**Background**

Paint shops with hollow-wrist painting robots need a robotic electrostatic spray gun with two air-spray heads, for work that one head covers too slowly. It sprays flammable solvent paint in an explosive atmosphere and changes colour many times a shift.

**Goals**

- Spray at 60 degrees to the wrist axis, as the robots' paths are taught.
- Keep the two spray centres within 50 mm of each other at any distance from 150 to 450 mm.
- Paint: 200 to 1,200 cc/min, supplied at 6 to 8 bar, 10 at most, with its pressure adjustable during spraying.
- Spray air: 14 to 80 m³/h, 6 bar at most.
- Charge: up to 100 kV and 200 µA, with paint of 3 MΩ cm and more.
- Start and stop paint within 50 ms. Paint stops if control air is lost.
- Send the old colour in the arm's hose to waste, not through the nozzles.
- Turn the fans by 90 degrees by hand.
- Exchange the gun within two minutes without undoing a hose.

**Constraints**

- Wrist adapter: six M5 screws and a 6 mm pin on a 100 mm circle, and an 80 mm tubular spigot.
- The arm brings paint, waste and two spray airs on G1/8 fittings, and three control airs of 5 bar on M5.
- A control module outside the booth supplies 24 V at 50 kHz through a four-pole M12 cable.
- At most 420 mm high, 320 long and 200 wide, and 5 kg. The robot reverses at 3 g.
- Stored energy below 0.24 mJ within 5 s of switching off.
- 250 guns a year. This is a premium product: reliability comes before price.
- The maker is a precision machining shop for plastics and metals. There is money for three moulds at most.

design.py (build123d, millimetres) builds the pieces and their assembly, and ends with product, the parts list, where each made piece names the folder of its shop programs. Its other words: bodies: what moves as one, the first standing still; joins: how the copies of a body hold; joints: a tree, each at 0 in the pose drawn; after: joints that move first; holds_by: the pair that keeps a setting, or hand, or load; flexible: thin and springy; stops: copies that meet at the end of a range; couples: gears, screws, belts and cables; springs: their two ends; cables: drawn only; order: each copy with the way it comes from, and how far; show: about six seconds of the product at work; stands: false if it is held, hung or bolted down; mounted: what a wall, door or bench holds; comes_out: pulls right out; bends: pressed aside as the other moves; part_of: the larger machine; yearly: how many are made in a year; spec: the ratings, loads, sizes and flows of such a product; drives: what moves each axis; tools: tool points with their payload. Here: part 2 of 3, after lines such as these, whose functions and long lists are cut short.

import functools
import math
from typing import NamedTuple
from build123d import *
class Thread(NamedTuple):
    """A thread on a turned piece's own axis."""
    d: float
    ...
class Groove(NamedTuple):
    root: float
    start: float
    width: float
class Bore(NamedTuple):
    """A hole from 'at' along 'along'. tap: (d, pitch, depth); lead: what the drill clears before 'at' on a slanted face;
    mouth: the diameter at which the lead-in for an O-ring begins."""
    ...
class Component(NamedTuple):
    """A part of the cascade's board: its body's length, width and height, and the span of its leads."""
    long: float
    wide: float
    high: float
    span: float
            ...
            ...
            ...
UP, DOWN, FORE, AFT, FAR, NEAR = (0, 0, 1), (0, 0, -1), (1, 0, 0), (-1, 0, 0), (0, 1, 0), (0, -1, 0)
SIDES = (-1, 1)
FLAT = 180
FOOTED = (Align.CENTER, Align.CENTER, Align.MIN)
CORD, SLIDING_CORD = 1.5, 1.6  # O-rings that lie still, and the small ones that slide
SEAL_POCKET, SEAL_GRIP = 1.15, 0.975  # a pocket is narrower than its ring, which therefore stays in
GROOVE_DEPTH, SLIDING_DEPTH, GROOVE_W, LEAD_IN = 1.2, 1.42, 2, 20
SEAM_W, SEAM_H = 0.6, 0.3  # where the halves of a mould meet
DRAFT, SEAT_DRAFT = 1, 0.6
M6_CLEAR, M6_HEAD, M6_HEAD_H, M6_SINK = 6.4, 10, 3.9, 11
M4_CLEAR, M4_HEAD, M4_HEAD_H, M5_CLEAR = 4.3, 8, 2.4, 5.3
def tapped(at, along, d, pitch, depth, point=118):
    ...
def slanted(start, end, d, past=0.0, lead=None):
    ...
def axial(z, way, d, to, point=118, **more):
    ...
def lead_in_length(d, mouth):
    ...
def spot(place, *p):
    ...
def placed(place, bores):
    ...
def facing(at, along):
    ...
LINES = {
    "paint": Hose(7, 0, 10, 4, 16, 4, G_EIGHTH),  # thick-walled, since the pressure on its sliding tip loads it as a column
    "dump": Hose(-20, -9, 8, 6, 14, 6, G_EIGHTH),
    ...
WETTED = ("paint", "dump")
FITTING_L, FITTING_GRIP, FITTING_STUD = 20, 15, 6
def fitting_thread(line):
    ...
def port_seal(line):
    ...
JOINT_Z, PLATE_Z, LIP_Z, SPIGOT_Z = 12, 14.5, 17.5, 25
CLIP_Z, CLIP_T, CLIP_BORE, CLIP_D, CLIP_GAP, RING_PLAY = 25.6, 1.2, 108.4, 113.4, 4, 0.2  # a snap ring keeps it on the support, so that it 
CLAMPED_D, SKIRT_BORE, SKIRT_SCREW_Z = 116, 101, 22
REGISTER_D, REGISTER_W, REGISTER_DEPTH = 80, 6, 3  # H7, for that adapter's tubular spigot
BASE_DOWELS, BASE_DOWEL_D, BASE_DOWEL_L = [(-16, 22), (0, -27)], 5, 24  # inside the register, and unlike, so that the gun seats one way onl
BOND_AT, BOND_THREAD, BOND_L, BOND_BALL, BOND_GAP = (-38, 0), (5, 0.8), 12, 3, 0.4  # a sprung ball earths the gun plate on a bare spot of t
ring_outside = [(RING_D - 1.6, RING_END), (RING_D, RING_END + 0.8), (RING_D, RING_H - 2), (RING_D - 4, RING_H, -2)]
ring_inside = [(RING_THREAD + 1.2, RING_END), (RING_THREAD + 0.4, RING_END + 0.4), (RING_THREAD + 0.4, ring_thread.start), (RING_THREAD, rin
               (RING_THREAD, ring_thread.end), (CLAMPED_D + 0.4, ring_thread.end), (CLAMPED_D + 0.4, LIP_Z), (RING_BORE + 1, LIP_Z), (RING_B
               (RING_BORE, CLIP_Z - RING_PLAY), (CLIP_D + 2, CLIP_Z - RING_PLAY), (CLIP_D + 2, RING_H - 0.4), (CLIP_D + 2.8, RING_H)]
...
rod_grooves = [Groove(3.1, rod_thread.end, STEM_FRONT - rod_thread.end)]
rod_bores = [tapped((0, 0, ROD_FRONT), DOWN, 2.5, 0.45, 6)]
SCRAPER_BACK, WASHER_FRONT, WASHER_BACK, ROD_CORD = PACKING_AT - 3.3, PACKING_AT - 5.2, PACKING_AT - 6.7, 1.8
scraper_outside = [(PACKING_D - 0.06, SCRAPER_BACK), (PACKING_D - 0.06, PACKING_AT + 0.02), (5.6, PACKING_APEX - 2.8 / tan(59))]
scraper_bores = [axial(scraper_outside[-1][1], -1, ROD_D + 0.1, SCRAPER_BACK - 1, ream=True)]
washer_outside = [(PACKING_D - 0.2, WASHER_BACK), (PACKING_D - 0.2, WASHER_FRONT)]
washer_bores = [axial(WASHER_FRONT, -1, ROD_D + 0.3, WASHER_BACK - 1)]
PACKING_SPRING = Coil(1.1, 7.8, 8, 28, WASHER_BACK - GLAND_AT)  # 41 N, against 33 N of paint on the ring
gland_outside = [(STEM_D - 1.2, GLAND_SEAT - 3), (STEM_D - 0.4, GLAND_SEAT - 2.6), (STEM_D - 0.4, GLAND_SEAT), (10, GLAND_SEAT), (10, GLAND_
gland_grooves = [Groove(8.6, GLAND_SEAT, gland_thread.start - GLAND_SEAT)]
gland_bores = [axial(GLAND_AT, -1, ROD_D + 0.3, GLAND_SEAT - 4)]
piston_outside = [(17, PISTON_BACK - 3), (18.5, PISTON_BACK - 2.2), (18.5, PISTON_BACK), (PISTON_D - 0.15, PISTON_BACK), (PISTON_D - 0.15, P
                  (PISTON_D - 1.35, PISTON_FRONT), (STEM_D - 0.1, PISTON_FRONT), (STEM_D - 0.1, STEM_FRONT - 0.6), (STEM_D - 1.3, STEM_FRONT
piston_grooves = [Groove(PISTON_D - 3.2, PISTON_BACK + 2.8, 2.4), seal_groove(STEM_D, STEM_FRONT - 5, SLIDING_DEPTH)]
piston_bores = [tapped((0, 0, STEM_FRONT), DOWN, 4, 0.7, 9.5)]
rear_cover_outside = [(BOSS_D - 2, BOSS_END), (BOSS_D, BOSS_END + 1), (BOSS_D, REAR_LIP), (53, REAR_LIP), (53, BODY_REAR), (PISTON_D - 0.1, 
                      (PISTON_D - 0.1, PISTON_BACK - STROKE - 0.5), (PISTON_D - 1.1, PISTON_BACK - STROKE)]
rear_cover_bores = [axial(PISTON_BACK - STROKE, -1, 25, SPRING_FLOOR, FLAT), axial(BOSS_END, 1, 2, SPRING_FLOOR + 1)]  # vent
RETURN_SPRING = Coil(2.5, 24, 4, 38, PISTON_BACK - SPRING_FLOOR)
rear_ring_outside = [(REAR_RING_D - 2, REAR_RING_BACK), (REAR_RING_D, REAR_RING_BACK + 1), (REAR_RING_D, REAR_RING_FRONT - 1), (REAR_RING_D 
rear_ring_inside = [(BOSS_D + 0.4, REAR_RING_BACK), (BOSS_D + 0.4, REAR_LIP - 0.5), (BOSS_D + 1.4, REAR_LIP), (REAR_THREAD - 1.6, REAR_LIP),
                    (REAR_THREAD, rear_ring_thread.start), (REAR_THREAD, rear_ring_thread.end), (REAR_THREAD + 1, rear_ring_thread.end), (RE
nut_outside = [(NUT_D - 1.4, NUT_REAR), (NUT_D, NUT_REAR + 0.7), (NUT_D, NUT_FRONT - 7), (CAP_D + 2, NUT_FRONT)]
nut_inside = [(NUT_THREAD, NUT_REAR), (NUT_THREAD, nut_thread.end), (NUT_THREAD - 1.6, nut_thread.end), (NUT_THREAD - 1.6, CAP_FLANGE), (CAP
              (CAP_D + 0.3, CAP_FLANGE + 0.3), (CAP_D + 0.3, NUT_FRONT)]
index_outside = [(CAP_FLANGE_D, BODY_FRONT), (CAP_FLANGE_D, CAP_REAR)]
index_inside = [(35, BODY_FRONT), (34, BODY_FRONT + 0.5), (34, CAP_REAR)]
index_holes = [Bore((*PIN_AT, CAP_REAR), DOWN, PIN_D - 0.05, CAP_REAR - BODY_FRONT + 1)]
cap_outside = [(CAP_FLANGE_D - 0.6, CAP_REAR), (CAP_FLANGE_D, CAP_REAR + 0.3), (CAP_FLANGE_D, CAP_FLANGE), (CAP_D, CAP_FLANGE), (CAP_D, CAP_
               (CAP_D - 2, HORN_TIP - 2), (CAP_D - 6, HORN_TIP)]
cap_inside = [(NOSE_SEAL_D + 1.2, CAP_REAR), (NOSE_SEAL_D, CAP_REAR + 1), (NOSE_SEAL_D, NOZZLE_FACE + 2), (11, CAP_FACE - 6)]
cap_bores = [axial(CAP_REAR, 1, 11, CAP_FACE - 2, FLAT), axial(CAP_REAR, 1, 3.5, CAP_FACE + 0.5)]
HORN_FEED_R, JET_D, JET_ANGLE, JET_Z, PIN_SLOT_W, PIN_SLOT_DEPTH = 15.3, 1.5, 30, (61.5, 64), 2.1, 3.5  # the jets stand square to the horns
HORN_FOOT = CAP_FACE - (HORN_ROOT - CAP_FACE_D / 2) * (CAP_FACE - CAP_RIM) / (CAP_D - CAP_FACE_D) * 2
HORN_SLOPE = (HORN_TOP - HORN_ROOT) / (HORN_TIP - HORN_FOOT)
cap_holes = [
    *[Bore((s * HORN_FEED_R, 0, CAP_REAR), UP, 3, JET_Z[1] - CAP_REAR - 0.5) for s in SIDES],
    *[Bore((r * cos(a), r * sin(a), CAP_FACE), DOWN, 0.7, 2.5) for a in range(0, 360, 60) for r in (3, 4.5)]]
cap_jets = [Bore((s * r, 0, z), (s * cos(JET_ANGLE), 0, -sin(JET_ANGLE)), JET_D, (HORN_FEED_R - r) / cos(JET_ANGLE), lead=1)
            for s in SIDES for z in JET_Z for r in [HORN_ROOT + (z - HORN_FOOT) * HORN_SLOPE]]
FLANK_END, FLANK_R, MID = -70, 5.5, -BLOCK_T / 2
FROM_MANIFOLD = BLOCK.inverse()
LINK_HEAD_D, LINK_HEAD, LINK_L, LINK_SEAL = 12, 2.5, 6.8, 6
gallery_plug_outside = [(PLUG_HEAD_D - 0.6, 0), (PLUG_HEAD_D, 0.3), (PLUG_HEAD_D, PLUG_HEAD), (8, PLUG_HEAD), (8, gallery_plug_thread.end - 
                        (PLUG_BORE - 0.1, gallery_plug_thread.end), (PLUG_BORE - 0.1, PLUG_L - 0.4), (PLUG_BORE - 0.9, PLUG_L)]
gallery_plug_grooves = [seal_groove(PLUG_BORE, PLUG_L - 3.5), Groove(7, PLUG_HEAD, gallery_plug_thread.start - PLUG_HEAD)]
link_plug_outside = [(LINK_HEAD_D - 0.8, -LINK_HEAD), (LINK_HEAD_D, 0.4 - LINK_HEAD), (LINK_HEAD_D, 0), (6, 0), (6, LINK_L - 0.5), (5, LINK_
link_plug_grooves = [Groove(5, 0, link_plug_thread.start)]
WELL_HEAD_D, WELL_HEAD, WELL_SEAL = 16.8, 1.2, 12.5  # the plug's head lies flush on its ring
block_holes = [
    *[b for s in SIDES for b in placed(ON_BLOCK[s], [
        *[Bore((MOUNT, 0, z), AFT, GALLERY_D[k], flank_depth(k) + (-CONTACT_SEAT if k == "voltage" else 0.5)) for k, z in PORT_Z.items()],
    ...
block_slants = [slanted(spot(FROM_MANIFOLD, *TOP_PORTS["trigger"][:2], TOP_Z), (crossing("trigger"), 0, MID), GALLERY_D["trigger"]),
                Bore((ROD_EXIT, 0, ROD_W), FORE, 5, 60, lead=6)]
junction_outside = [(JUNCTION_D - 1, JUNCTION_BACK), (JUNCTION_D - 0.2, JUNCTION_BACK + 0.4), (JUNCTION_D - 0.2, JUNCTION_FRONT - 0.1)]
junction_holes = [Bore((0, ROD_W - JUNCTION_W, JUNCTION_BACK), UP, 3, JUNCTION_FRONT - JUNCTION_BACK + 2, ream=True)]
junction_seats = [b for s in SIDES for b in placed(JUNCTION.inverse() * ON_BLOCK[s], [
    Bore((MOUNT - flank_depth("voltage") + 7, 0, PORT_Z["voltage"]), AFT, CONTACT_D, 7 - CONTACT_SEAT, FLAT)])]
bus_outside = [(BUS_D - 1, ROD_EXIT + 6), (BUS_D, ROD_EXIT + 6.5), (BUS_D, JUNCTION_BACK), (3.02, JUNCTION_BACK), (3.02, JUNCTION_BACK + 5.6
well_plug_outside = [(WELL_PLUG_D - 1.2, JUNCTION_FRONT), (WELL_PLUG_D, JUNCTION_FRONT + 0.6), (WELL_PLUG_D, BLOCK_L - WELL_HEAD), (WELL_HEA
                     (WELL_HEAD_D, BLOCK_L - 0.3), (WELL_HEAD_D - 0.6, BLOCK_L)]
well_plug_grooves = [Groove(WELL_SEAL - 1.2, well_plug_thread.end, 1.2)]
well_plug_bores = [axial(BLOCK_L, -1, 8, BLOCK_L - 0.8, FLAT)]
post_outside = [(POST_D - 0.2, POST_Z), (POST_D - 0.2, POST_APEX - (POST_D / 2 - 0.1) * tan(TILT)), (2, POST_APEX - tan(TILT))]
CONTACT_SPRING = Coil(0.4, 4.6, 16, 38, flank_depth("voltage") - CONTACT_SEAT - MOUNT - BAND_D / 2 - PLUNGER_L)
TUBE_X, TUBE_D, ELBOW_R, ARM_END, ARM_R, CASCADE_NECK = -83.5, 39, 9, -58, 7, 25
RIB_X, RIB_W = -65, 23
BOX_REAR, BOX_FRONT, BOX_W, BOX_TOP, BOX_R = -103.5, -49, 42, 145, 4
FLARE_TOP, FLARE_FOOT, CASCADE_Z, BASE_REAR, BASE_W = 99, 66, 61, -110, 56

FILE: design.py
TAB_T, TAB_W, TAB_LOW, TAB_TOP, TAB_CORNER = 3.5, MANIFOLD_W, 238, TOP_Z - REAR_CHAMFER, 18
BLEND_R, PIP_X, PIP_D = 3, -80, 3
SHELL_WALL, ROOM_EAVES, ROOM_TOP = 4, 250, 261
BASE_SCREWS = [(x, s * 23) for x in (BASE_REAR + 6, BRACKET_X - 7) for s in SIDES]
shell_holes = [*[tapped((x, y, CASCADE_Z), UP, 4, 0.7, 9.2) for x, y in BASE_SCREWS], *[Bore((REAR_X, y, z), AFT, M4_CLEAR, TAB_T + 1) for y, z in CASCADE_SCREWS]]

# The board carries all of the cascade, from its header to the output terminal: x from the tube's axis, y up from the shell's foot
# Its foot slides into two grooves as far as their ends, its tongue into a slot in the roof, and the output pin locks it there for potting.
BOARD_T, BOARD_FACE = 1.6, 3
BOARD = Location(Plane((TUBE_X, BOARD_FACE + BOARD_T, CASCADE_Z), FORE, NEAR))
BOARD_REAR, BOARD_FRONT, BOARD_TOP, FOOT_REAR, FOOT_FRONT, FOOT_TOP = -13.3, 22.3, 199, -20, 32, 19
TONGUE, TONGUE_L, TAIL_HALF, TAIL_L, POT_DEPTH = (2, 14), 4, 8, 8, 1
board_corners = [(-TAIL_HALF, -TAIL_L), (TAIL_HALF, -TAIL_L), (TAIL_HALF, POT_DEPTH), (FOOT_FRONT, POT_DEPTH), (FOOT_FRONT, FOOT_TOP), (BOARD_FRONT + 6, FOOT_TOP),
                 (BOARD_FRONT, FOOT_TOP + 8), (BOARD_FRONT, BOARD_TOP), (TONGUE[1] + 1, BOARD_TOP), (TONGUE[1] - 1, BOARD_TOP + TONGUE_L), (TONGUE[0] + 1, BOARD_TOP + TONGUE_L),
                 (TONGUE[0] - 1, BOARD_TOP), (BOARD_REAR + 5.5, BOARD_TOP), (BOARD_REAR, BOARD_TOP - 10), (BOARD_REAR, FOOT_TOP + 8), (BOARD_REAR - 3, FOOT_TOP),
                 (FOOT_REAR, FOOT_TOP), (FOOT_REAR, POT_DEPTH), (-TAIL_HALF, POT_DEPTH)]
DISC, DIODE = Component(9, 8, 10.5, 10), Component(12, 3, 3.5, 20)  # 20 kV ceramic discs on the front, 20 kV axial diodes on the back
LIMITER, BLEEDER = Component(27, 8, 8.5, 31), Component(102, 8, 8.5, 108)  # thick-film rods that bear 30 and 120 kV in resin
STAGES, STAGE_PITCH, COLUMN_X, LADDER_FOOT = 8, 12.5, 7.5, 29
LIMITERS, LIMITER_X, LIMITER_FOOT, LIMITER_PITCH, BARRIER_W, BARRIER_L = 4, 4.2, 143, 14, 3, 20
PUMP_Y = [LADDER_FOOT + k * STAGE_PITCH for k in range(STAGES + 1)]
STORE_Y = [y + STAGE_PITCH / 2 for y in PUMP_Y]
DISCS = [(s * COLUMN_X, y + STAGE_PITCH / 2) for s, nodes in zip(SIDES, (PUMP_Y, STORE_Y)) for y in nodes[:-1]]
LIMITER_Y = [LIMITER_FOOT + k * LIMITER_PITCH for k in range(LIMITERS)]
# Notches, which the resin fills, part the open ends of the limiter's zigzag.
BARRIERS = [((BOARD_FRONT, BOARD_REAR)[k % 2], y + LIMITER_PITCH / 2) for k, y in enumerate(LIMITER_Y[:-1])]
BLEEDER_AT, TERMINAL_AT, TERMINAL_SIZE = (RIB_X - TUBE_X, 81), (RIB_X - TUBE_X, WELL_Z - CASCADE_Z), 2 * BOARD_FACE
TRANSFORMER_SIZE, TRANSFORMER_Y = (28, 24, 20), 15
HEADER_SIZE, HEADER_PITCH, HEADER_DEPTH, HEADER_WALL, PLUG_OUT = (12.4, 7, 6), 2.5, 5, 0.8, 3  # JST XH, four poles, side entry
RAMP_W, RAMP_L, RAMP_H = 4, 2, 0.4
SENSE_AT, SENSE_SIZE, EARTH_PAD = (22, 13), (13, 15, 3), (18, 3.5)
WIRE_D = 1.5
TERMINAL_FACE, PIN_LAND = RIB_X + TERMINAL_SIZE / 2 - REAR_X, 8
output_thread = Thread(3, 0.5, TERMINAL_FACE - TERMINAL_SIZE + 0.5, TERMINAL_FACE - 1)
output_outside = [(2.4, output_thread.start), (3, output_thread.start + 0.3), (3, TERMINAL_FACE), (NOSE_BORE - 1, TERMINAL_FACE), (NOSE_BORE - 1, NOSE_L - PIN_LAND),
                  (NOSE_BORE - 0.1, NOSE_L - PIN_LAND + 0.5), (NOSE_BORE - 0.1, NOSE_L + 0.2), (10, NOSE_L + 0.2), (10, OUTPUT_FACE)]
output_grooves = [Groove(2.3, output_thread.end, TERMINAL_FACE - output_thread.end)]

# Bracket and connector housing
WEDGE_REAR_Z, WEDGE_LOW_Z, WEDGE_LOW_X = 53.5, 30, -55
WEDGE_ANGLE = math.degrees(math.atan2(WEDGE_REAR_Z - WEDGE_LOW_Z, WEDGE_LOW_X - BASE_REAR))
SLOPE = Pos(BASE_REAR, 0, WEDGE_REAR_Z) * Rot(0, WEDGE_ANGLE, 0)
WINDOW_REAR, WINDOW_FRONT, WINDOW_W, WINDOW_R = -102, -57, 32, 4.5
LID_SCREWS, LID_T, BASE_SCREW_GRIP = [(x, s * 22) for x in (19, 44) for s in SIDES], 1.6, (2, 22)
EARTH_AT = (WINDOW_FRONT, 0, 47.5)
HOUSING_REAR, HOUSING_FRONT, HOUSING_W, HOUSING_Z, HOUSING_WALL = -101, -68, 36, 23, 2.5
SOCKET_X, SOCKET_D, SOCKET_L = -86, 16, 12  # M12 four-pole receptacle in an M16 panel hole
bracket_holes = [
    *[Bore((x, y, CASCADE_Z), DOWN, 4.5, BASE_SCREW_GRIP[k // 2] + 1) for k, (x, y) in enumerate(BASE_SCREWS)],
    *[Bore((x, y, low), UP, 7.6, CASCADE_Z - BASE_SCREW_GRIP[k // 2] - low, FLAT) for k, (x, y) in enumerate(BASE_SCREWS)
      for low in [max(WEDGE_LOW_Z, WEDGE_REAR_Z - (x + 4 - BASE_REAR) * tan(WEDGE_ANGLE))]],
    *[Bore((BRACKET_X, s * BRACKET_SCREW_Y, BRACKET_SCREW_Z), AFT, M5_CLEAR, 9) for s in SIDES],  # a size over, for what the mouldings stray
    Bore((BRACKET_X, *EARTH_AT[1:]), AFT, 2.5, 11, tap=(3, 0.5, 9.5)),
    *placed(SLOPE, [tapped((x, y, 0), UP, 3, 0.5, 7.5) for x, y in LID_SCREWS])]


def on_board(x, y, above=0.0):
    return BOARD * Pos(x, y, BOARD_T + above)


def socket_lead(pin):
    """From a pin of the socket, once round the housing's room, to the plug."""
    start, end = 225 + 90 * pin, spot(on_board((pin - 1.5) * HEADER_PITCH, -TAIL_L - PLUG_OUT, HEADER_SIZE[2] / 2), 0, 0, 0)
    coil = [(SOCKET_X + LEAD_COIL_R * cos(start + a), LEAD_COIL_R * sin(start + a), SOCKET_TOP + 3.5 + a / 54) for a in range(60, 421, 60)]
    return [(SOCKET_X + 3.5 * cos(start), 3.5 * sin(start), SOCKET_TOP), *coil, end]


SOCKET_TOP, POT_Z, LEAD_COIL_R = HOUSING_Z + SOCKET_L, CASCADE_Z + POT_DEPTH, 10.5
TAG_AT, LOCK_WASHER_T, TAG_T = facing(EARTH_AT, AFT), 0.4, 0.8
WIRES = {
    # The socket's four leads are about 90 long, so that their plug goes in while the housing is held aside.
    **{name: socket_lead(pin) for pin, name in enumerate(("primary +", "primary -", "measure", "earth"))},
    "bracket earth": [spot(on_board(*EARTH_PAD), 0, 0, 0.8), spot(on_board(*EARTH_PAD), 0, -2, 5), (-65, -3, 57), (WINDOW_FRONT - LOCK_WASHER_T - TAG_T, 0, EARTH_AT[2] + 3.8)]}


# ================================================================ features
def half_section(outside, inside=()):
    """Half a turned section from (diameter, z) corners with rising z; a third number is the radius of the arc that leads there."""
    inside = inside or [(0, outside[0][1]), (0, outside[-1][1])]
    corners = [*outside, *inside[::-1]]
    with BuildSketch(Plane.XZ) as section:
        with BuildLine():
            for a, b in zip(corners, corners[1:] + corners[:1]):
                ends = (a[0] / 2, a[1]), (b[0] / 2, b[1])
                RadiusArc(*ends, b[2]) if len(b) > 2 else Line(*ends)
        make_face()
    return section.sketch


def cut_grooves(grooves):
    for g in grooves:
        ends = (g.start, g.start + g.width)
        revolve(half_section([(g.root + 8, z) for z in ends], [(g.root, z) for z in ends]), Axis.Z, mode=Mode.SUBTRACT)


@functools.cache
def hole_shape(d, depth, point, tap, chamfer, lead, mouth):
    wide = max(d, tap[0] if tap else 0)
    corners = [(wide + 2 * chamfer, -lead)] * bool(lead) + [(wide + 2 * chamfer, 0)] + [(wide, chamfer)] * bool(chamfer)
    if mouth:
        corners = [(mouth, 0), (d, lead_in_length(d, mouth))]
    corners += [(wide, tap[2]), (d, tap[2])] if tap else []
    tip = depth + (d / 2 / tan(point / 2) if point < FLAT else 0)
    with BuildPart() as hole:
        revolve(half_section(corners + [(d, depth)], [(0, -lead), (0, tip)]), Axis.Z)
    return hole.part


def drill(bores):
    for b in bores:
        add(hole_shape(b.d, b.depth, b.point, b.tap, b.chamfer, b.lead, b.mouth).moved(facing(b.at, b.along)), mode=Mode.SUBTRACT, clean=False)


def driver_slot(z, length=30, depth=SLOT_DEPTH):
    with Locations((0, 0, z)):
        Box(length, SLOT_W, 2 * depth, mode=Mode.SUBTRACT)


def cut_ring_groove(at, bore, outside, depth):
    with BuildSketch(Plane(at), mode=Mode.PRIVATE) as ring:
        Circle(outside / 2)
        Circle(bore / 2, mode=Mode.SUBTRACT)
    extrude(ring.sketch, depth, both=True, mode=Mode.SUBTRACT)


def drafted(x0, x1, half, radius=0.0, z=0.0):
    """A rectangle whose ends at x0 and x1 fall away from a mould's parting at y = 0."""
    lean = half * tan(DRAFT)
    with BuildSketch(Plane.XY.offset(z)) as outline:
        Polygon((x0, 0), (x0 + lean, -half), (x1 - lean, -half), (x1, 0), (x1 - lean, half), (x0 + lean, half), align=None)
        if radius:
            fillet([v for v in outline.vertices() if abs(v.Y) > 1], radius)
    return outline.sketch


def keyhole(inset, z, narrower=0.0):
    """The cascade's tube with the rib before it."""
    with BuildSketch(Plane.XY.offset(z)) as outline:
        with Locations((TUBE_X, 0)):
            Circle(TUBE_D / 2 - inset - narrower)
        with Locations(((TUBE_X + RIB_X) / 2, 0)):
            SlotCenterToCenter(RIB_X - TUBE_X, RIB_W - 2 * inset)
        fillet([v for v in outline.vertices() if TUBE_X < v.X < RIB_X - 0.1 and abs(v.Y) > 1], 4)
    return outline.sketch


# ================================================================ base
def make_robot_plate():
    with BuildPart() as plate:
        revolve(half_section(robot_plate_outside), Axis.Z)
        cut_ring_groove((0, 0, 0), REGISTER_D - 2 * REGISTER_W, REGISTER_D, REGISTER_DEPTH)
        drill(robot_plate_holes)
    return plate.part


def make_gun_plate():
    with BuildPart() as plate:
        revolve(half_section(gun_plate_outside), Axis.Z)
        drill(gun_plate_holes + gun_plate_side_holes)
    return plate.part


def make_locking_ring():
    with BuildPart() as ring:
        revolve(half_section(ring_outside, ring_inside), Axis.Z)
        drill(ring_holes)
    return ring.part


@functools.cache
def support_outside():
    crest = FOOT_FLATS / 2 + 0.3
    with BuildPart() as flats:
        with BuildSketch(Plane.XZ):
            Polygon((-60, 0), (60, 0), (60, LEDGE_Z - 60 * tan(DRAFT)), (0, LEDGE_Z), (-60, LEDGE_Z - 60 * tan(DRAFT)), align=None)
        extrude(amount=60, both=True)
        extrude(drafted(-crest, crest, FOOT_FLATS / 2).rotate(Axis.Z, 90), MANIFOLD_Z, dir=UP)
        fillet([e for e in flats.edges().filter_by_position(Axis.Z, LEDGE_Z - 1, LEDGE_Z) if e.length > 40 and max(abs(e.center().X), abs(e.center().Y)) < 50], LEDGE_R)
    with BuildPart() as flange:
        extrude(drafted(-FLANGE_W / 2 - 0.3, FLANGE_W / 2 + 0.3, FLANGE_L / 2, z=FLANGE_Z - 1).rotate(Axis.Z, 90), MANIFOLD_Z - FLANGE_Z + 1, dir=UP)
        Cylinder(FOOT_D / 2, 2 * MANIFOLD_Z, align=FOOTED, mode=Mode.INTERSECT)
        with BuildSketch(Plane.XZ):
            rise = 60 * tan(SEAT_DRAFT)
            Polygon((-60, FLANGE_Z + rise), (0, FLANGE_Z), (60, FLANGE_Z + rise), (60, MANIFOLD_Z + 1), (-60, MANIFOLD_Z + 1), align=None)
        extrude(amount=60, both=True, mode=Mode.INTERSECT)
    with BuildPart() as body:
        revolve(half_section([(COLLAR_D, PLATE_Z), (COLLAR_D, LIP_Z), (FOOT_D, LIP_Z), (FOOT_D, CONE_Z), (NECK_D, NECK_Z), (NECK_D, MANIFOLD_Z - 2)]), Axis.Z)
        cut_grooves([Groove(CLIP_BORE, CLIP_Z, CLIP_T + 0.1)])
        with BuildSketch(Plane.XY.offset(PLATE_Z)):
            wing = GATE_Y - COLLAR_D / 4 * tan(DRAFT)
            Polygon((-COLLAR_D / 4, wing), (0, GATE_Y), (COLLAR_D / 4, wing), (0, COLLAR_D), align=None)
        extrude(amount=LIP_Z - PLATE_Z, dir=UP, mode=Mode.SUBTRACT)
        add(flats.part, mode=Mode.INTERSECT)
        add(flange.part)
        with BuildSketch(Plane.YZ):
            shoulder = CONE_Z + (NECK_Z - CONE_Z) * (FOOT_D - 2 * crest) / (FOOT_D - NECK_D)
            half = [(y + SEAM_H, z) for y, z in ((crest, LEDGE_Z - 0.5), (crest, shoulder), (NECK_D / 2, NECK_Z), (NECK_D / 2, FLANGE_Z + 0.5))]
            Polygon(*half, *[(-y, z) for y, z in half[::-1]], align=None)
        extrude(amount=SEAM_W / 2, both=True)
        with Locations(*[facing((BRACKET_X, s * BRACKET_SCREW_Y, BRACKET_SCREW_Z), FORE) for s in SIDES]):
            Cone(5, 5.2, 6, align=FOOTED)  # bosses for the cascade's bracket
    return body.part


@functools.cache
def support_room():
    """What the long core leaves free."""
    with BuildPart() as room:
        revolve(half_section([(SKIRT_BORE, PLATE_Z), (SKIRT_BORE - 1, CONE_Z - 1), (NECK_BORE + 1.4, NECK_Z - 2), (NECK_BORE, GUIDE_Z - 6),
                              (GUIDE_SEAT_D + 0.1, GUIDE_Z - 2), (GUIDE_SEAT_D, GUIDE_Z)]), Axis.Z)
        with BuildSketch(Plane.XY.offset(LEDGE_Z - WALL)):
            Rectangle(2 * FOOT_D, 2 * FOOT_D)
            Rectangle(FOOT_FLATS - 2 * WALL, FOOT_FLATS - 2 * WALL, mode=Mode.SUBTRACT)
        with BuildSketch(Plane.XY.offset(NECK_Z)):
            Rectangle(2 * FOOT_D, 2 * FOOT_D)
            Rectangle(FOOT_FLATS - 2 * WALL - 1.4, FOOT_FLATS - 2 * WALL - 1.4, mode=Mode.SUBTRACT)
        loft(mode=Mode.SUBTRACT)
    return room.part


@functools.cache
def support_pockets():
    """The short core forms the seat of the tube guide, and hollows the flange round the bosses of its four screws."""
    with BuildPart() as pockets:
        revolve(half_section([(NECK_BORE - 0.1, GUIDE_Z), (NECK_BORE + 0.1, MANIFOLD_Z)]), Axis.Z)
        with BuildSketch(Plane.XY.offset(MANIFOLD_Z)) as outline:
            Rectangle(FLANGE_L - 7, FLANGE_W - 24)
            Circle(NECK_D / 2 - 1, mode=Mode.SUBTRACT)
            fillet(outline.vertices(), 1)
        extrude(amount=FLANGE_FLOOR - MANIFOLD_Z, taper=DRAFT)
        with BuildSketch(Plane.XY.offset(MANIFOLD_Z)) as wedges:
            Polygon(*FLANGE_WEDGE, align=None)
            fillet(wedges.vertices(), 0.9)
            mirror(about=Plane.YZ)
            mirror(about=Plane.XZ)
        extrude(amount=MANIFOLD_Z - FLANGE_FLOOR, dir=DOWN, taper=DRAFT)
        for x, y, d, floor in FLANGE_PINS:
            with Locations(*[(a * x, b * y, floor) for a in SIDES for b in SIDES]):
                Cone(d / 2, d / 2 + (MANIFOLD_Z - floor) * tan(DRAFT), MANIFOLD_Z - floor, align=FOOTED)
    return pockets.part


def make_support():
    with BuildPart() as support:
        add(support_outside())
        add([support_room(), support_pockets()], mode=Mode.SUBTRACT)
        drill(support_holes)
    return support.part


def tube_outside(line):
    """The tip is bevelled over half the wall at most, for its O-ring."""
    tip = max((line.tube + line.bore) / 2, line.tube - 2 * TUBE_BEVEL)
    return [(line.tube, 0), (line.tube, TUBE_L - lead_in_length(tip, line.tube)), (tip, TUBE_L)]


def make_tube(line):
    with BuildPart() as tube:
        revolve(half_section(tube_outside(line), [(line.bore, 0), (line.bore, TUBE_L)]), Axis.Z)
    return tube.part


def make_paint_tube(): return make_tube(LINES["paint"])
def make_dump_tube(): return make_tube(LINES["dump"])
def make_air_tube(): return make_tube(LINES["fan"])
def make_pilot_tube(): return make_tube(LINES["trigger"])
def make_regulator_tube(): return make_tube(LINES["regulator pilot"])


# ================================================================ manifold and its valves
def make_manifold():
    top = MANIFOLD_W / 2 - (TOP_Z - BEVEL_Z) * tan(BEVEL)
    with BuildPart() as manifold:
        with BuildSketch(Plane.YZ) as profile:
            half = [(FLANGE_W / 2, MANIFOLD_Z), (FLANGE_W / 2, STEP_Z), (MANIFOLD_W / 2, STEP_Z), (MANIFOLD_W / 2, BEVEL_Z), (top, TOP_Z)]
            Polygon(*half, *[(-y, z) for y, z in half[::-1]], align=None)
            fillet([v for v in profile.vertices() if abs(v.Y - STEP_Z) < 0.1 and abs(v.X) < FLANGE_W / 2 - 1], STEP_R)
        extrude(amount=FLANGE_L / 2, both=True)
        Cylinder(FOOT_D / 2, 2 * TOP_Z, align=FOOTED, mode=Mode.INTERSECT)
        split(bisect_by=Plane((REAR_X, 0, TOP_Z - REAR_CHAMFER), z_dir=(1, 0, -1)), keep=Keep.TOP)
        revolve(half_section([(SPIGOT_D - 1, PILOT_Z), (SPIGOT_D, PILOT_Z + 0.5), (SPIGOT_D, MANIFOLD_Z)]), Axis.Z)
        cut_ring_groove((POST_SEAL_X, 0, TOP_Z), POST_SEAL + CORD - GROOVE_W, POST_SEAL + CORD + GROOVE_W, SEAL_POCKET)
        drill(manifold_holes + manifold_slants)
    return manifold.part

def make_tube_guide():
    with BuildPart() as guide:
        revolve(half_section(guide_outside), Axis.Z)
        drill(guide_holes)
    return guide.part


def make_regulator_cover():
    with BuildPart() as cover:
        revolve(half_section(cover_outside), Axis.Z)
        cut_grooves(cover_grooves)
        drill(cover_bores + cover_holes)
    return cover.part


def make_disc(thick):
    with BuildPart() as disc:
        with BuildSketch():
            Circle(DIAPHRAGM_D / 2)
            Circle(STUD_COLLAR_D / 2, mode=Mode.SUBTRACT)
        extrude(amount=thick)
    return disc.part


def make_diaphragm(): return make_disc(DIAPHRAGM_T)
def make_diaphragm_facing(): return make_disc(FACING_T)


def make_diaphragm_stud():
    with BuildPart() as stud:
        revolve(half_section(stud_outside), Axis.Z)
        cut_grooves(stud_grooves)
        drill(stud_bores)
    return stud.part


def seat_hexagon():
    with BuildSketch() as hexagon:
        RegularPolygon(SEAT_FLATS / 2, 6, major_radius=False)
    return hexagon.sketch


def make_regulator_seat():
    with BuildPart() as seat:
        revolve(half_section(seat_outside), Axis.Z)
        extrude(seat_hexagon(), SEAT_END, mode=Mode.INTERSECT)
        cut_grooves(seat_grooves)
        drill(seat_bores)
    return seat.part


def make_poppet():
    with BuildPart() as poppet:
        revolve(half_section(poppet_outside), Axis.Z)
    return poppet.part


def make_dump_body():
    with BuildPart() as body:
        revolve(half_section(dump_body_outside), Axis.Z)
        cut_grooves(dump_body_grooves)
        drill(dump_body_bores + dump_body_holes)
        driver_slot(0, DUMP_THREAD + 2)
    return body.part


def make_dump_needle():
    with BuildPart() as needle:
        revolve(half_section(dump_needle_outside), Axis.Z)
        cut_grooves(dump_needle_grooves)
    return needle.part


def make_dump_cap():
    with BuildPart() as cap:
        revolve(half_section(dump_cap_outside), Axis.Z)
        drill(dump_cap_bores + dump_cap_holes)
    return cap.part


def make_contact_post():
    with BuildPart() as post:
        revolve(half_section(post_outside), Axis.Z)
    return post.part


# ================================================================ converging block
def block_outline():
    step, flank, _ = spot(ON_BLOCK[1], MOUNT, 0, FLANK_END)
    front = flank - (BLOCK_L - step) * tan(TOE)
    half = [(TAIL_LAND, TAIL_W / 2), (step, TAIL_W / 2), (step, flank), (BLOCK_L, front)]
    with BuildSketch() as outline:
        Polygon(*[(u, -v) for u, v in half], *half[::-1], align=None)
        fillet([v for v in outline.vertices() if abs(v.X - step) < 0.1 and abs(v.Y) < TAIL_W / 2 + 0.1], FLANK_R)
    return outline.sketch


def make_converging_block():
    with BuildPart() as block:
        extrude(block_outline(), BLOCK_T, dir=DOWN)
        split(bisect_by=Plane(FROM_MANIFOLD * Pos(0, 0, TOP_Z)), keep=Keep.TOP)
        drill(block_holes + block_slants)
    return block.part


def make_junction():
    with BuildPart() as junction:
        revolve(half_section(junction_outside), Axis.Z)
        drill(junction_holes + junction_seats)
    return junction.part


def make_conductor_rod():
    with BuildPart() as rod:
        revolve(half_section(bus_outside), Axis.Z)
    return rod.part


def make_well_plug():
    with BuildPart() as plug:
        revolve(half_section(well_plug_outside), Axis.Z)
        cut_grooves(well_plug_grooves)
        drill(well_plug_bores)
        with BuildSketch(Plane.XY.offset(BLOCK_L)):
            SlotOverall(well_plug_bores[0].d - 0.4, SLOT_W)
        extrude(amount=-2 * SLOT_DEPTH, mode=Mode.SUBTRACT)
    return plug.part


def make_gallery_plug():
    with BuildPart() as plug:
        revolve(half_section(gallery_plug_outside), Axis.Z)
        cut_grooves(gallery_plug_grooves)
        driver_slot(0)
    return plug.part


def make_link_plug():
    with BuildPart() as plug:
        revolve(half_section(link_plug_outside), Axis.Z)
        cut_grooves(link_plug_grooves)
        driver_slot(-LINK_HEAD)
    return plug.part


# ================================================================ spray head
def make_head_body():
    with BuildPart() as square:
        with BuildSketch(Plane.XY.offset(FLATS_END)) as section:
            Rectangle(BODY_W, BODY_H)
            chamfer(section.vertices(), BODY_EDGE)
        extrude(amount=SHOULDER + 2 - FLATS_END)
        with Locations((0, 0, BODY_REAR)):
            Box(80, 80, FLATS_END - BODY_REAR, align=FOOTED)
        with Locations((0, 0, SHOULDER + 2)):
            Box(80, 80, BODY_FRONT, align=FOOTED)
        fillet([e for e in square.edges().filter_by_position(Axis.Z, FLATS_END - 0.1, FLATS_END + 0.1) if e.length < 50], FLATS_R)
    with BuildPart() as body:
        revolve(half_section(body_outside), Axis.Z)
        cut_grooves(body_grooves)
        add(square.part, mode=Mode.INTERSECT)
        revolve(half_section(body_cylinder), Axis.Z, mode=Mode.SUBTRACT)
        drill(body_bores + body_holes)
    return body.part


def make_nozzle():
    with BuildPart() as nozzle:
        revolve(half_section(nozzle_outside), Axis.Z)
        cut_grooves(nozzle_grooves)
        drill(nozzle_bores + nozzle_holes)
    return nozzle.part


def make_injector():
    with BuildPart() as injector:
        revolve(half_section(injector_outside, injector_inside), Axis.Z)
    return injector.part


def make_restrictor():
    with BuildPart() as restrictor:
        revolve(half_section(restrictor_outside), Axis.Z)
        drill(restrictor_bores)
    return restrictor.part


def make_contact_plunger():
    with BuildPart() as plunger:
        revolve(half_section(plunger_outside), Axis.Z)
    return plunger.part


def make_needle_tip():
    with BuildPart() as tip:
        revolve(half_section(tip_outside), Axis.Z)
        cut_grooves(tip_grooves)
        with Locations(*[(0, s * (TIP_FLATS + TIP_D) / 2, ROD_FRONT) for s in SIDES]):
            Box(TIP_D, TIP_D, TIP_FLATS_L, align=FOOTED, mode=Mode.SUBTRACT)
    return tip.part


def make_needle_rod():
    with BuildPart() as rod:
        revolve(half_section(rod_outside), Axis.Z)
        cut_grooves(rod_grooves)
        drill(rod_bores)
    return rod.part


def make_scraper():
    with BuildPart() as scraper:
        revolve(half_section(scraper_outside), Axis.Z)
        drill(scraper_bores)
    return scraper.part


def make_packing_washer():
    with BuildPart() as washer:
        revolve(half_section(washer_outside), Axis.Z)
        drill(washer_bores)
    return washer.part


def make_gland():
    with BuildPart() as gland:
        revolve(half_section(gland_outside), Axis.Z)
        cut_grooves(gland_grooves)
        drill(gland_bores)
        driver_slot(gland_outside[0][1])
    return gland.part


def make_piston():
    with BuildPart() as piston:
        revolve(half_section(piston_outside), Axis.Z)
        cut_grooves(piston_grooves)
        drill(piston_bores)
    return piston.part


def make_rear_cover():
    with BuildPart() as cover:
        revolve(half_section(rear_cover_outside), Axis.Z)
        drill(rear_cover_bores)
    return cover.part


def make_rear_ring():
    with BuildPart() as ring:
        revolve(half_section(rear_ring_outside, rear_ring_inside), Axis.Z)
    return ring.part


def make_cap_nut():
    with BuildPart() as nut:
        revolve(half_section(nut_outside, nut_inside), Axis.Z)
    return nut.part


def make_orientation_ring():
    with BuildPart() as ring:
        revolve(half_section(index_outside, index_inside), Axis.Z)
        drill(index_holes)
    return ring.part


def make_air_cap():
    with BuildPart() as cap:
        revolve(half_section([(2 * CAP_D, CAP_REAR), (2 * CAP_D, CAP_RIM), (CAP_D, CAP_RIM), (CAP_FACE_D, CAP_FACE)]), Axis.Z)
        with BuildSketch(Plane.XZ):
            Polygon((HORN_ROOT - 3 * HORN_SLOPE, HORN_FOOT - 3), (HORN_ROOT, CAP_FLANGE), (CAP_D, CAP_FLANGE), (CAP_D, HORN_TIP), (HORN_TOP, HORN_TIP), align=None)
            mirror(about=Plane.YZ)
        extrude(amount=HORN_W / 2, both=True)
        revolve(half_section(cap_outside), Axis.Z, mode=Mode.INTERSECT)
        revolve(half_section(cap_inside), Axis.Z, mode=Mode.SUBTRACT)
        with BuildSketch(Plane.XY.offset(CAP_REAR)):
            with BuildLine(mode=Mode.PRIVATE) as track:
                CenterArc((0, 0), PIN_R, PIN_ANGLE - CAP_TURN, CAP_TURN)
            with PolarLocations(0, 2):
                SlotArc(track.wire(), PIN_SLOT_W)  # the pin's quarter turn, whichever way round the cap goes on
        extrude(amount=PIN_SLOT_DEPTH, dir=UP, mode=Mode.SUBTRACT)
        drill(cap_bores + cap_holes + cap_jets)
    return cap.part


def make_spring(coil):
    with BuildPart() as spring:
        with BuildSketch():
            Circle(coil.outer / 2)
            Circle(coil.outer / 2 - coil.wire, mode=Mode.SUBTRACT)
        extrude(amount=coil.fitted)
    return spring.part


def make_return_spring(): return make_spring(RETURN_SPRING)
def make_packing_spring(): return make_spring(PACKING_SPRING)
def make_contact_spring(): return make_spring(CONTACT_SPRING)
def make_poppet_spring(): return make_spring(POPPET_SPRING)
def make_dump_spring(): return make_spring(DUMP_SPRING)
def make_well_spring(): return make_spring(WELL_SPRING)
def make_post_spring(): return make_spring(POST_SPRING)


# ================================================================ cascade
@functools.cache
def shell_outside():
    bend = (TUBE_X + ELBOW_R, 0, WELL_Z - ELBOW_R)
    with BuildPart() as foot:
        extrude(drafted(BOX_REAR, BOX_FRONT, BOX_W / 2, BOX_R, FLARE_TOP), BOX_TOP - FLARE_TOP, dir=UP)
        fillet(foot.edges().group_by(Axis.Z)[-1], BOX_R - 0.2)
        extrude(keyhole(0, BOX_TOP - 8), bend[2] - BOX_TOP + 8, dir=UP)
        fillet(foot.edges(Select.NEW), BLEND_R)
        loft([drafted(BASE_REAR, BRACKET_X, BASE_W / 2, BOX_R, FLARE_FOOT), drafted(BOX_REAR, BOX_FRONT, BOX_W / 2, BOX_R, FLARE_TOP)], ruled=True)
        extrude(drafted(BASE_REAR, BRACKET_X, BASE_W / 2, BOX_R, CASCADE_Z), FLARE_FOOT - CASCADE_Z, dir=UP)
    with BuildPart() as arm:
        revolve(half_section([(TUBE_D, bend[0] - REAR_X), (TUBE_D, ARM_END - ARM_R - REAR_X), (CASCADE_NECK + 3, ARM_END - REAR_X - 0.2, -ARM_R),
                              (CASCADE_NECK, ARM_END - REAR_X + 1.8, 2), (CASCADE_NECK, -1), (NOSE_D, -1), (NOSE_D, 0), (NOSE_D - 0.3, NOSE_L - 0.6), (NOSE_D - 1.5, NOSE_L)]), Axis.Z)
    with BuildPart() as tab:
        with BuildSketch(Plane.YZ.offset(REAR_X)):
            lean = TAB_W / 2 * tan(DRAFT)
            half = [(0, TAB_LOW), (TAB_W / 2, TAB_LOW + lean), (TAB_W / 2, BEVEL_Z), (TAB_W / 2 - (TAB_TOP - BEVEL_Z) * tan(BEVEL), TAB_TOP - lean), (0, TAB_TOP)]
            near = [(TAB_W / 2 - TAB_CORNER, TAB_LOW + lean / 2), (TAB_W / 2, TAB_LOW + TAB_CORNER), *half[2:-1]]
            Polygon(*half, *[(-y, z) for y, z in near[::-1]], align=None)
        extrude(amount=TAB_T, dir=AFT)
        with BuildSketch():
            Polygon((REAR_X - TAB_T, 0), *[(REAR_X - TAB_T + 30 * tan(SEAT_DRAFT), -30), (0, -30), (0, 30), (REAR_X - TAB_T + 30 * tan(SEAT_DRAFT), 30)], align=None)
        extrude(amount=TOP_Z, dir=UP, mode=Mode.INTERSECT)
    with BuildPart() as shell:
        with BuildSketch(Plane.XY.offset(bend[2])):
            with Locations((TUBE_X, 0)):
                Circle(TUBE_D / 2)
            with Locations((bend[0], 0)):
                Rectangle(TUBE_D, 2 * TUBE_D, align=(Align.MIN, Align.CENTER), mode=Mode.SUBTRACT)
        revolve(axis=Axis(bend, (0, 1, 0)), revolution_arc=90)
        add([arm.part.moved(WELL), tab.part, foot.part])
        with BuildSketch(Plane.XZ):  # the seam follows the outline at the parting, from above the gate over the top and down the front
            rear, rib, front, top = TUBE_X - TUBE_D / 2 - SEAM_H, RIB_X + RIB_W / 2 + SEAM_H, BOX_FRONT + SEAM_H, WELL_Z + TUBE_D / 2 + SEAM_H
            with BuildLine():
                FilletPolyline((rear, BOX_TOP + BLEND_R), (rear, top), (ARM_END - ARM_R, top), radius=ELBOW_R + TUBE_D / 2 + SEAM_H)
                Polyline((ARM_END - ARM_R, top), (ARM_END - ARM_R, WELL_Z), (rib, WELL_Z), (rib, BOX_TOP + SEAM_H))
                FilletPolyline((rib, BOX_TOP + SEAM_H), (front, BOX_TOP + SEAM_H), (front, CASCADE_Z), radius=BOX_R)
                Polyline((front, CASCADE_Z), (TUBE_X, CASCADE_Z), (BASE_REAR + SEAM_H, FLARE_FOOT + 3), (BOX_REAR - SEAM_H, FLARE_TOP),
                         (BOX_REAR - SEAM_H, BOX_TOP - BOX_R), (rear, BOX_TOP + BLEND_R))
            make_face()
        extrude(amount=SEAM_W / 2, both=True)
        with Locations((PIP_X, 0, bend[2] + math.sqrt((ELBOW_R + TUBE_D / 2) ** 2 - (PIP_X - bend[0]) ** 2) - PIP_D / 4)):
            Sphere(PIP_D / 2, rotation=(0, 90, 0))  # the stub of the mould's vent
    return shell.part


def board_slot(x0, x1, y, play):
    with BuildSketch(Plane.XY.offset(CASCADE_Z + y)) as outline:
        with Locations((TUBE_X + (x0 + x1) / 2, BOARD_FACE + BOARD_T / 2)):
            Rectangle(x1 - x0 + 2 * play, BOARD_T + 2 * play)
    return outline.sketch


@functools.cache
def shell_room():
    """What the long core leaves free."""
    rear, front, half = BOX_REAR + SHELL_WALL, BOX_FRONT - SHELL_WALL, BOX_W / 2 - SHELL_WALL
    with BuildPart() as room:
        loft([drafted(rear - 3, front + 0.6, half + 4, 10, CASCADE_Z), drafted(rear - 0.5, front + 0.3, half + 0.5, 5, FLARE_TOP),
              drafted(rear, front, half, 5, BOX_TOP - SHELL_WALL - 2)], ruled=True)
        loft([keyhole(SHELL_WALL - 0.3, BOX_TOP - SHELL_WALL - 3), keyhole(SHELL_WALL + 0.9, ROOM_EAVES), keyhole(SHELL_WALL + 1, ROOM_TOP, 4.5)], ruled=True)
        loft([board_slot(FOOT_REAR, FOOT_FRONT, 0, 0.5), board_slot(FOOT_REAR, FOOT_FRONT, FOOT_TOP, 0.15)])
        loft([board_slot(TONGUE[0] - 1, TONGUE[1] + 1, BOARD_TOP, 0.5), board_slot(TONGUE[0] + 1, TONGUE[1] - 1, BOARD_TOP + TONGUE_L + 0.4, 0.15)])
    return room.part


@functools.cache
def nose_room():
    with BuildPart() as room:
        revolve(half_section([(NOSE_BORE - 0.7, ARM_END - 5 - REAR_X), (NOSE_BORE, NOSE_L - PIN_LAND), (NOSE_BORE, NOSE_L)]), Axis.Z)
    return room.part.moved(WELL)


def make_cascade_shell():
    with BuildPart() as shell:
        add(shell_outside())
        add([shell_room(), nose_room()], mode=Mode.SUBTRACT)
        drill(shell_holes)
    return shell.part


def make_output_pin():
    with BuildPart() as pin:
        revolve(half_section(output_outside), Axis.Z)
        cut_grooves(output_grooves)
        driver_slot(OUTPUT_FACE, depth=SLOT_DEPTH / 2)
    return pin.part


def make_cascade_board():
    with BuildPart() as board:
        with BuildSketch():
            Polygon(*board_corners, align=None)
            with Locations(*BARRIERS):
                SlotOverall(2 * BARRIER_L, BARRIER_W, mode=Mode.SUBTRACT)
        extrude(amount=BOARD_T, dir=UP)
    return board.part

def bracket_outline():
    with BuildSketch() as outline:
        with Locations(((BASE_REAR + BRACKET_X) / 2, 0)):
            RectangleRounded(BRACKET_X - BASE_REAR, BASE_W, BOX_R)
    return outline.sketch


def bracket_window():
    with BuildSketch() as outline:
        with Locations(((WINDOW_REAR + WINDOW_FRONT) / 2, 0)):
            RectangleRounded(WINDOW_FRONT - WINDOW_REAR, WINDOW_W, WINDOW_R)
    return outline.sketch


def make_bracket():
    with BuildPart() as bracket:
        extrude(bracket_outline(), CASCADE_Z)
        extrude(bracket_window(), CASCADE_Z, mode=Mode.SUBTRACT)
        split(bisect_by=Plane(SLOPE), keep=Keep.TOP)
        split(bisect_by=Plane.XY.offset(WEDGE_LOW_Z), keep=Keep.TOP)
        drill(bracket_holes)
    return bracket.part


def make_connector_housing():
    middle, length = (HOUSING_REAR + HOUSING_FRONT) / 2, HOUSING_FRONT - HOUSING_REAR
    with BuildPart() as housing:
        extrude(bracket_outline(), CASCADE_Z)
        split(bisect_by=Plane(SLOPE).offset(-LID_T), keep=Keep.TOP)
        split(bisect_by=Plane.XY.offset(WEDGE_LOW_Z - LID_T), keep=Keep.TOP)
        with BuildSketch(Plane.XY.offset(HOUSING_Z)):
            with Locations((middle, 0)):
                RectangleRounded(length, HOUSING_W, BOX_R)
        extrude(amount=CASCADE_Z - HOUSING_Z)
        fillet(housing.edges().group_by(Axis.Z)[0], 2)
        split(bisect_by=Plane(SLOPE), keep=Keep.BOTTOM)
        with BuildSketch(Plane.XY.offset(HOUSING_Z + HOUSING_WALL)):
            with Locations((middle, 0)):
                RectangleRounded(length - 2 * HOUSING_WALL, HOUSING_W - 2 * HOUSING_WALL, BOX_R - HOUSING_WALL)
        extrude(amount=CASCADE_Z, mode=Mode.SUBTRACT)
        drill([Bore((SOCKET_X, 0, HOUSING_Z), UP, SOCKET_D + 0.3, HOUSING_WALL + 0.1, FLAT), *placed(SLOPE, [Bore((x, y, 0), DOWN, 3.4, LID_T, FLAT) for x, y in LID_SCREWS])])
    return housing.part


# ================================================================ bought parts
@functools.cache
def make_o_ring(bore, cord=CORD):
    with BuildPart() as ring:
        Torus((bore + cord) / 2, cord / 2)
    return ring.part


@functools.cache
def make_slotted_screw(d, length):
    """M6 with an ISO 1207 cheese head, M4 with an ISO 1580 pan head."""
    head, high, slot = (M6_HEAD, M6_HEAD_H, SLOT_DEPTH) if d == 6 else (M4_HEAD, M4_HEAD_H, 1)
    with BuildPart() as screw:
        revolve(half_section([(d - 1.2, -length), (d, 0.6 - length), (d, 0), (head, 0), (head, high - 0.8), (head - 1.6, high, -0.8)]), Axis.Z)
        driver_slot(high, depth=slot)
    return screw.part


@functools.cache
def make_cap_screw(d, length, sunk=False):
    """ISO 4762, or ISO 10642 if sunk."""
    head, key = {3: (5.5, 2.5), 4: (7, 3)}[d]
    top = [(d, -0.62 * d), (2.24 * d, 0)] if sunk else [(d, 0), (head, 0), (head, d)]
    with BuildPart() as screw:
        revolve(half_section([(0.8 * d, -length), (d, 0.1 * d - length), *top]), Axis.Z)
        with BuildSketch(Plane.XY.offset(top[-1][1])):
            RegularPolygon((key - 0.5 * sunk) / 2, 6, major_radius=False)
        extrude(amount=-d / 2, mode=Mode.SUBTRACT)
    return screw.part


@functools.cache
def make_dowel(d, length):
    with BuildPart() as dowel:
        Cylinder(d / 2, length, align=FOOTED)
        chamfer(dowel.edges().filter_by(GeomType.CIRCLE), d / 10)
    return dowel.part


@functools.cache
def make_washer(bore, outside, thick):
    with BuildPart() as washer:
        Cylinder(outside / 2, thick, align=FOOTED)
        Hole(bore / 2)
    return washer.part


def make_retaining_ring():
    with BuildPart() as ring:
        add(make_washer(CLIP_BORE, CLIP_D, CLIP_T))
        with Locations((-CLIP_D / 2, 0, 0)):
            Box(CLIP_D, CLIP_GAP, 4 * CLIP_T, mode=Mode.SUBTRACT)
    return ring.part


def make_nut(d, flats, high, collar=0):
    with BuildPart() as nut:
        with BuildSketch():
            RegularPolygon(flats / 2, 6, major_radius=False)
            Circle(d / 2, mode=Mode.SUBTRACT)
        extrude(amount=high)
        if collar:
            revolve(half_section([(flats - 0.4, high), (flats - 1.4, collar)], [(d, high), (d, collar)]), Axis.Z)
    return nut.part


def make_fitting(line):
    d, floor = fitting_thread(line)[0], FITTING_L - FITTING_GRIP
    with BuildPart() as fitting:
        revolve(half_section([(d - 1, -FITTING_STUD), (d, 0.5 - FITTING_STUD), (d, 0), (line.fitting, 0), (line.fitting, FITTING_L - 3), (line.tube + 3, FITTING_L - 3),
                              (line.tube + 3, FITTING_L - 1), (line.fitting - 0.6, FITTING_L - 1), (line.fitting - 0.6, FITTING_L)],
                             [(line.port, -FITTING_STUD), (line.port, floor), (line.tube - 0.09, floor), (line.tube - 0.09, FITTING_L - 0.6), (line.tube + 1.2, FITTING_L)]), Axis.Z)
    return fitting.part


def make_resistor():
    with BuildPart() as resistor:
        Cylinder(RESISTOR_D / 2, RESISTOR_L, align=FOOTED)
        cut_grooves([Groove(RESISTOR_D - 0.8, 3, RESISTOR_L - 6)])
    return resistor.part


def make_transformer():
    """Bobbin foot, coil and core, standing on the board."""
    long, wide, high = TRANSFORMER_SIZE
    with BuildPart() as transformer:
        Box(long, wide, 2, align=FOOTED)
        with Locations((0, 0, high / 2 + 0.5)):
            Box(long, wide, 8)
            Cylinder(high / 2 - 0.5, wide - 7, rotation=(90, 0, 0))
    return transformer.part


def make_terminal():
    with BuildPart() as terminal:
        Box(TERMINAL_SIZE, TERMINAL_SIZE, TERMINAL_SIZE, align=FOOTED)
        drill([Bore((TERMINAL_SIZE / 2, 0, TERMINAL_SIZE / 2), AFT, output_thread.d, TERMINAL_SIZE, FLAT)])
    return terminal.part


def make_header():
    """Its mouth is at y = 0; the plug's ramp catches in its window."""
    long, wide, high = HEADER_SIZE
    with BuildPart() as header:
        Box(long, wide, high, align=(Align.CENTER, Align.MIN, Align.MIN))
        with Locations((0, 0, high / 2)):
            Box(long - 2 * HEADER_WALL, 2 * HEADER_DEPTH, high - 2 * HEADER_WALL, mode=Mode.SUBTRACT)
        with Locations((0, HEADER_DEPTH / 2, high)):
            Box(RAMP_W + 0.4, RAMP_L + 0.2, high, mode=Mode.SUBTRACT)
    return header.part


def make_plug():
    long, _, high = HEADER_SIZE
    with BuildPart() as plug:
        with Locations((0, (HEADER_DEPTH - PLUG_OUT) / 2, high / 2)):
            Box(long - 2 * HEADER_WALL - 0.1, HEADER_DEPTH + PLUG_OUT, high - 2 * HEADER_WALL - 0.1)
        with BuildSketch(Plane.YZ):
            back, top = (HEADER_DEPTH - RAMP_L) / 2, high - HEADER_WALL - 0.05
            Polygon((back, top), (back + RAMP_L, top), (back + 0.2, top + RAMP_H), align=None)
        extrude(amount=RAMP_W / 2, both=True)
    return plug.part


def make_earth_plunger():
    """Its ball is pressed back to z = 0."""
    d = BOND_THREAD[0]
    with BuildPart() as plunger:
        revolve(half_section([(d - 1, BOND_GAP), (d, BOND_GAP + 0.5), (d, BOND_GAP + BOND_L)]), Axis.Z)
        with Locations((0, 0, BOND_BALL / 2)):
            Sphere(BOND_BALL / 2)
        driver_slot(BOND_GAP + BOND_L, depth=1)
    return plunger.part


def make_socket():
    with BuildPart() as socket:
        revolve(half_section([(19, -2), (19, 0), (SOCKET_D, 0), (SOCKET_D, SOCKET_L)]), Axis.Z)
        drill([axial(-2, 1, 12, 6, FLAT)])
        Cylinder(4, 7, align=FOOTED)
    return socket.part


def make_potting():
    """Resin poured round the board and the output pin; it also fills the rooms left here for the board's parts"""
    rooms = [*[(at, DISC.wide, DISC.span + 2, DISC.high) for at in DISCS], *[((LIMITER_X, y), LIMITER.long, LIMITER.wide, LIMITER.high) for y in LIMITER_Y],
             (BLEEDER_AT, BLEEDER.wide, BLEEDER.long, BLEEDER.high), (SENSE_AT, *SENSE_SIZE)]
    leads = [at for s in SIDES for at in (*[(LIMITER_X + s * LIMITER.span / 2, y) for y in LIMITER_Y], (BLEEDER_AT[0], BLEEDER_AT[1] + s * BLEEDER.span / 2))]
    with BuildPart() as resin:
        add([shell_room(), nose_room()])
        split(bisect_by=Plane.XY.offset(POT_Z), keep=Keep.TOP)
        split(bisect_by=Plane(WELL).offset(NOSE_L - PIN_LAND), keep=Keep.BOTTOM)
        add([make_cascade_board().moved(BOARD), make_transformer().moved(on_board(0, TRANSFORMER_Y)), make_output_pin().moved(WELL)], mode=Mode.SUBTRACT)
        for at, across, along, high in [*[(at, a + 0.4, b + 0.4, c + 0.2) for at, a, b, c in rooms], (TERMINAL_AT, *[TERMINAL_SIZE] * 3)]:
            with Locations(on_board(*at)):
                Box(across, along, high, align=FOOTED, mode=Mode.SUBTRACT)
        with Locations(BOARD * Pos(0, PUMP_Y[0] - 2, 0)):
            Box(DIODE.span + 3, STORE_Y[-1] - PUMP_Y[0] + 4, DIODE.high + 0.2, align=(Align.CENTER, Align.MIN, Align.MAX), mode=Mode.SUBTRACT)
        drill([slanted(*WIRES["bracket earth"][:2], WIRE_D + 1.5, lead=0.8), *placed(BOARD, [Bore((x, y, -1.5), UP, 2.2, BOARD_T + 2.5, FLAT) for x, y in leads])])
    return resin.part


def in_groove(place, groove):
    return place * Pos(0, 0, groove.start + groove.width / 2)


def in_pocket(at, along):
    return facing(at, along) * Pos(0, 0, SEAL_POCKET / 2)


def threads_of(*items):
    """The planned threads of a piece: turned ones and tapped holes."""
    listed = []
    for t in items:
        if isinstance(t, Thread):
            listed.append({"male": t.male, "d": t.d, "pitch": t.pitch, "from": [0, 0, t.start], "to": [0, 0, t.end]})
        elif t.tap:
            listed.append({"male": False, "d": t.tap[0], "pitch": t.tap[1], "from": list(t.at), "to": list(Vector(t.at) + Vector(t.along) * t.tap[2])})
    return listed


def lines_of(tube):
    return [n for n in LINES.values() if n.tube == tube]


def fitting_places(tube):
    return [Pos(n.x, n.y, SPIGOT_Z) for n in lines_of(tube)]


def socket_places(*names):
    return [Pos(LINES[k].x, LINES[k].y, PILOT_Z + GROOVE_W / 2) for k in names]


def tube_place(name):
    return Pos(LINES[name].x, LINES[name].y, TUBE_Z)


def port_rings(size, wetted):
    """Places of the face O-rings of one size, dry or wet with paint: under the gun plate, on the manifold, on the heads and behind the dump valve."""
    ports = [*[(k, port_seal(n), in_pocket((n.x, n.y, JOINT_Z), UP)) for k, n in LINES.items()],
             *[(k, ring, in_pocket((x, y, TOP_Z), DOWN)) for k, (x, y, ring) in TOP_PORTS.items()],
             *[(k, ring, h * in_pocket((MOUNT, 0, PORT_Z[k]), FORE)) for k, ring in (("paint", PAINT_SEAL), ("trigger", TRIGGER_SEAL), ("voltage", CONTACT_D)) for h in HEADS],
             ("dump", 5, DUMP * in_pocket((0, 0, DUMP_END), UP))]
    return [place for k, ring, place in ports if ring == size and (k in WETTED) == wetted]


RINGS = {  # bore, cord, and whether paint wets it
    "Port seal 5": (5, CORD, False), "Port seal 7": (7, CORD, False), "Paint port seal 5": (5, CORD, True), "Paint port seal 7": (7, CORD, True),
    "Tube seal 4": (4, CORD, False), "Tube seal 6": (6, CORD, False), "Paint tube seal": (LINES["paint"].tube, CORD, True), "Tube seal 8": (8, CORD, True), "Tube seal 10": (10, CORD, False),
    "Cover seal": (29.5, CORD, False), "Seat seal": (SEAT_SEAL, CORD, True), "Cartridge seal": (23.5, CORD, False), "Dump nose seal": (9.5, CORD, True),
    "Dump piston seal": (17.1, SLIDING_CORD, False), "Dump stem seal": (3.1, SLIDING_CORD, True),
    "Nose seal": (NOSE_D, CORD, False), "Post seal": (POST_SEAL, CORD, False), "Well plug seal": (WELL_SEAL, CORD, False),
    "Gallery plug seal": (4, CORD, True), "Link plug seal": (LINK_SEAL, CORD, True), "Air port seal": (AIR_SEAL, CORD, False),
    "Nozzle seal": (7.5, CORD, True), "Band seal": (9, BAND_CORD, False), "Cap seal": (21.5, CORD, False), "Needle seal": (ROD_D, ROD_CORD, True),
    "Stem seal": (9.1, SLIDING_CORD, False), "Piston seal": (32.5, PISTON_CORD, False)}


def o_ring(name):
    return make_o_ring(*RINGS[name][:2])


if __name__ == "__main__":
    head_body, nozzle, injector, air_cap, cap_nut = make_head_body(), make_nozzle(), make_injector(), make_air_cap(), make_cap_nut()
    needle_tip, needle_rod, piston, rear_cover, rear_ring = make_needle_tip(), make_needle_rod(), make_piston(), make_rear_cover(), make_rear_ring()
    scraper, packing_washer, gland, restrictor, orientation_ring = make_scraper(), make_packing_washer(), make_gland(), make_restrictor(), make_orientation_ring()
    contact_plunger, gallery_plug, link_plug = make_contact_plunger(), make_gallery_plug(), make_link_plug()
    fittings = {n.tube: make_fitting(n) for n in LINES.values()}
    assembly = Compound(children=[
        Location() * make_robot_plate(),  # Robot plate-1
        Location() * make_gun_plate(),  # Gun plate-1
        Location() * make_locking_ring(),  # Locking ring-1
        Location() * make_support(),  # Support-1
        Pos(0, 0, CLIP_Z) * make_retaining_ring(),  # Retaining ring-1
        *[Pos(x, y, 0) * make_dowel(BASE_DOWEL_D, BASE_DOWEL_L) for x, y in BASE_DOWELS],  # Base dowel
        Pos(*BOND_AT, JOINT_Z) * make_earth_plunger(),  # Earth plunger-1
        *[facing((FOOT_D / 2 * cos(a), FOOT_D / 2 * sin(a), SKIRT_SCREW_Z), (cos(a), sin(a), 0)) * Pos(0, 0, -0.04) * make_cap_screw(3, 12, True) for a in SKIRT_ANGLES],  # Skirt screw
        *[p * fittings[4] for p in fitting_places(4)],  # Fitting 4
        *[p * fittings[6] for p in fitting_places(6)],  # Fitting 6
        *[p * fittings[8] for p in fitting_places(8)],  # Fitting 8
        *[p * fittings[10] for p in fitting_places(10)],  # Fitting 10
        tube_place("paint") * make_paint_tube(),  # Paint tube-1
        tube_place("dump") * make_dump_tube(),  # Dump tube-1
        *[tube_place(k) * make_air_tube() for k in ("atomizing", "fan")],  # Air tube
        *[tube_place(k) * make_pilot_tube() for k in ("trigger", "dump pilot")],  # Pilot tube
        tube_place("regulator pilot") * make_regulator_tube(),  # Regulator tube-1
        *[p * o_ring("Port seal 5") for p in port_rings(5, False)],  # Port seal 5
        *[p * o_ring("Port seal 7") for p in port_rings(7, False)],  # Port seal 7
        *[p * o_ring("Paint port seal 5") for p in port_rings(5, True)],  # Paint port seal 5
        *[p * o_ring("Paint port seal 7") for p in port_rings(7, True)],  # Paint port seal 7
        Location() * make_manifold(),  # Manifold-1
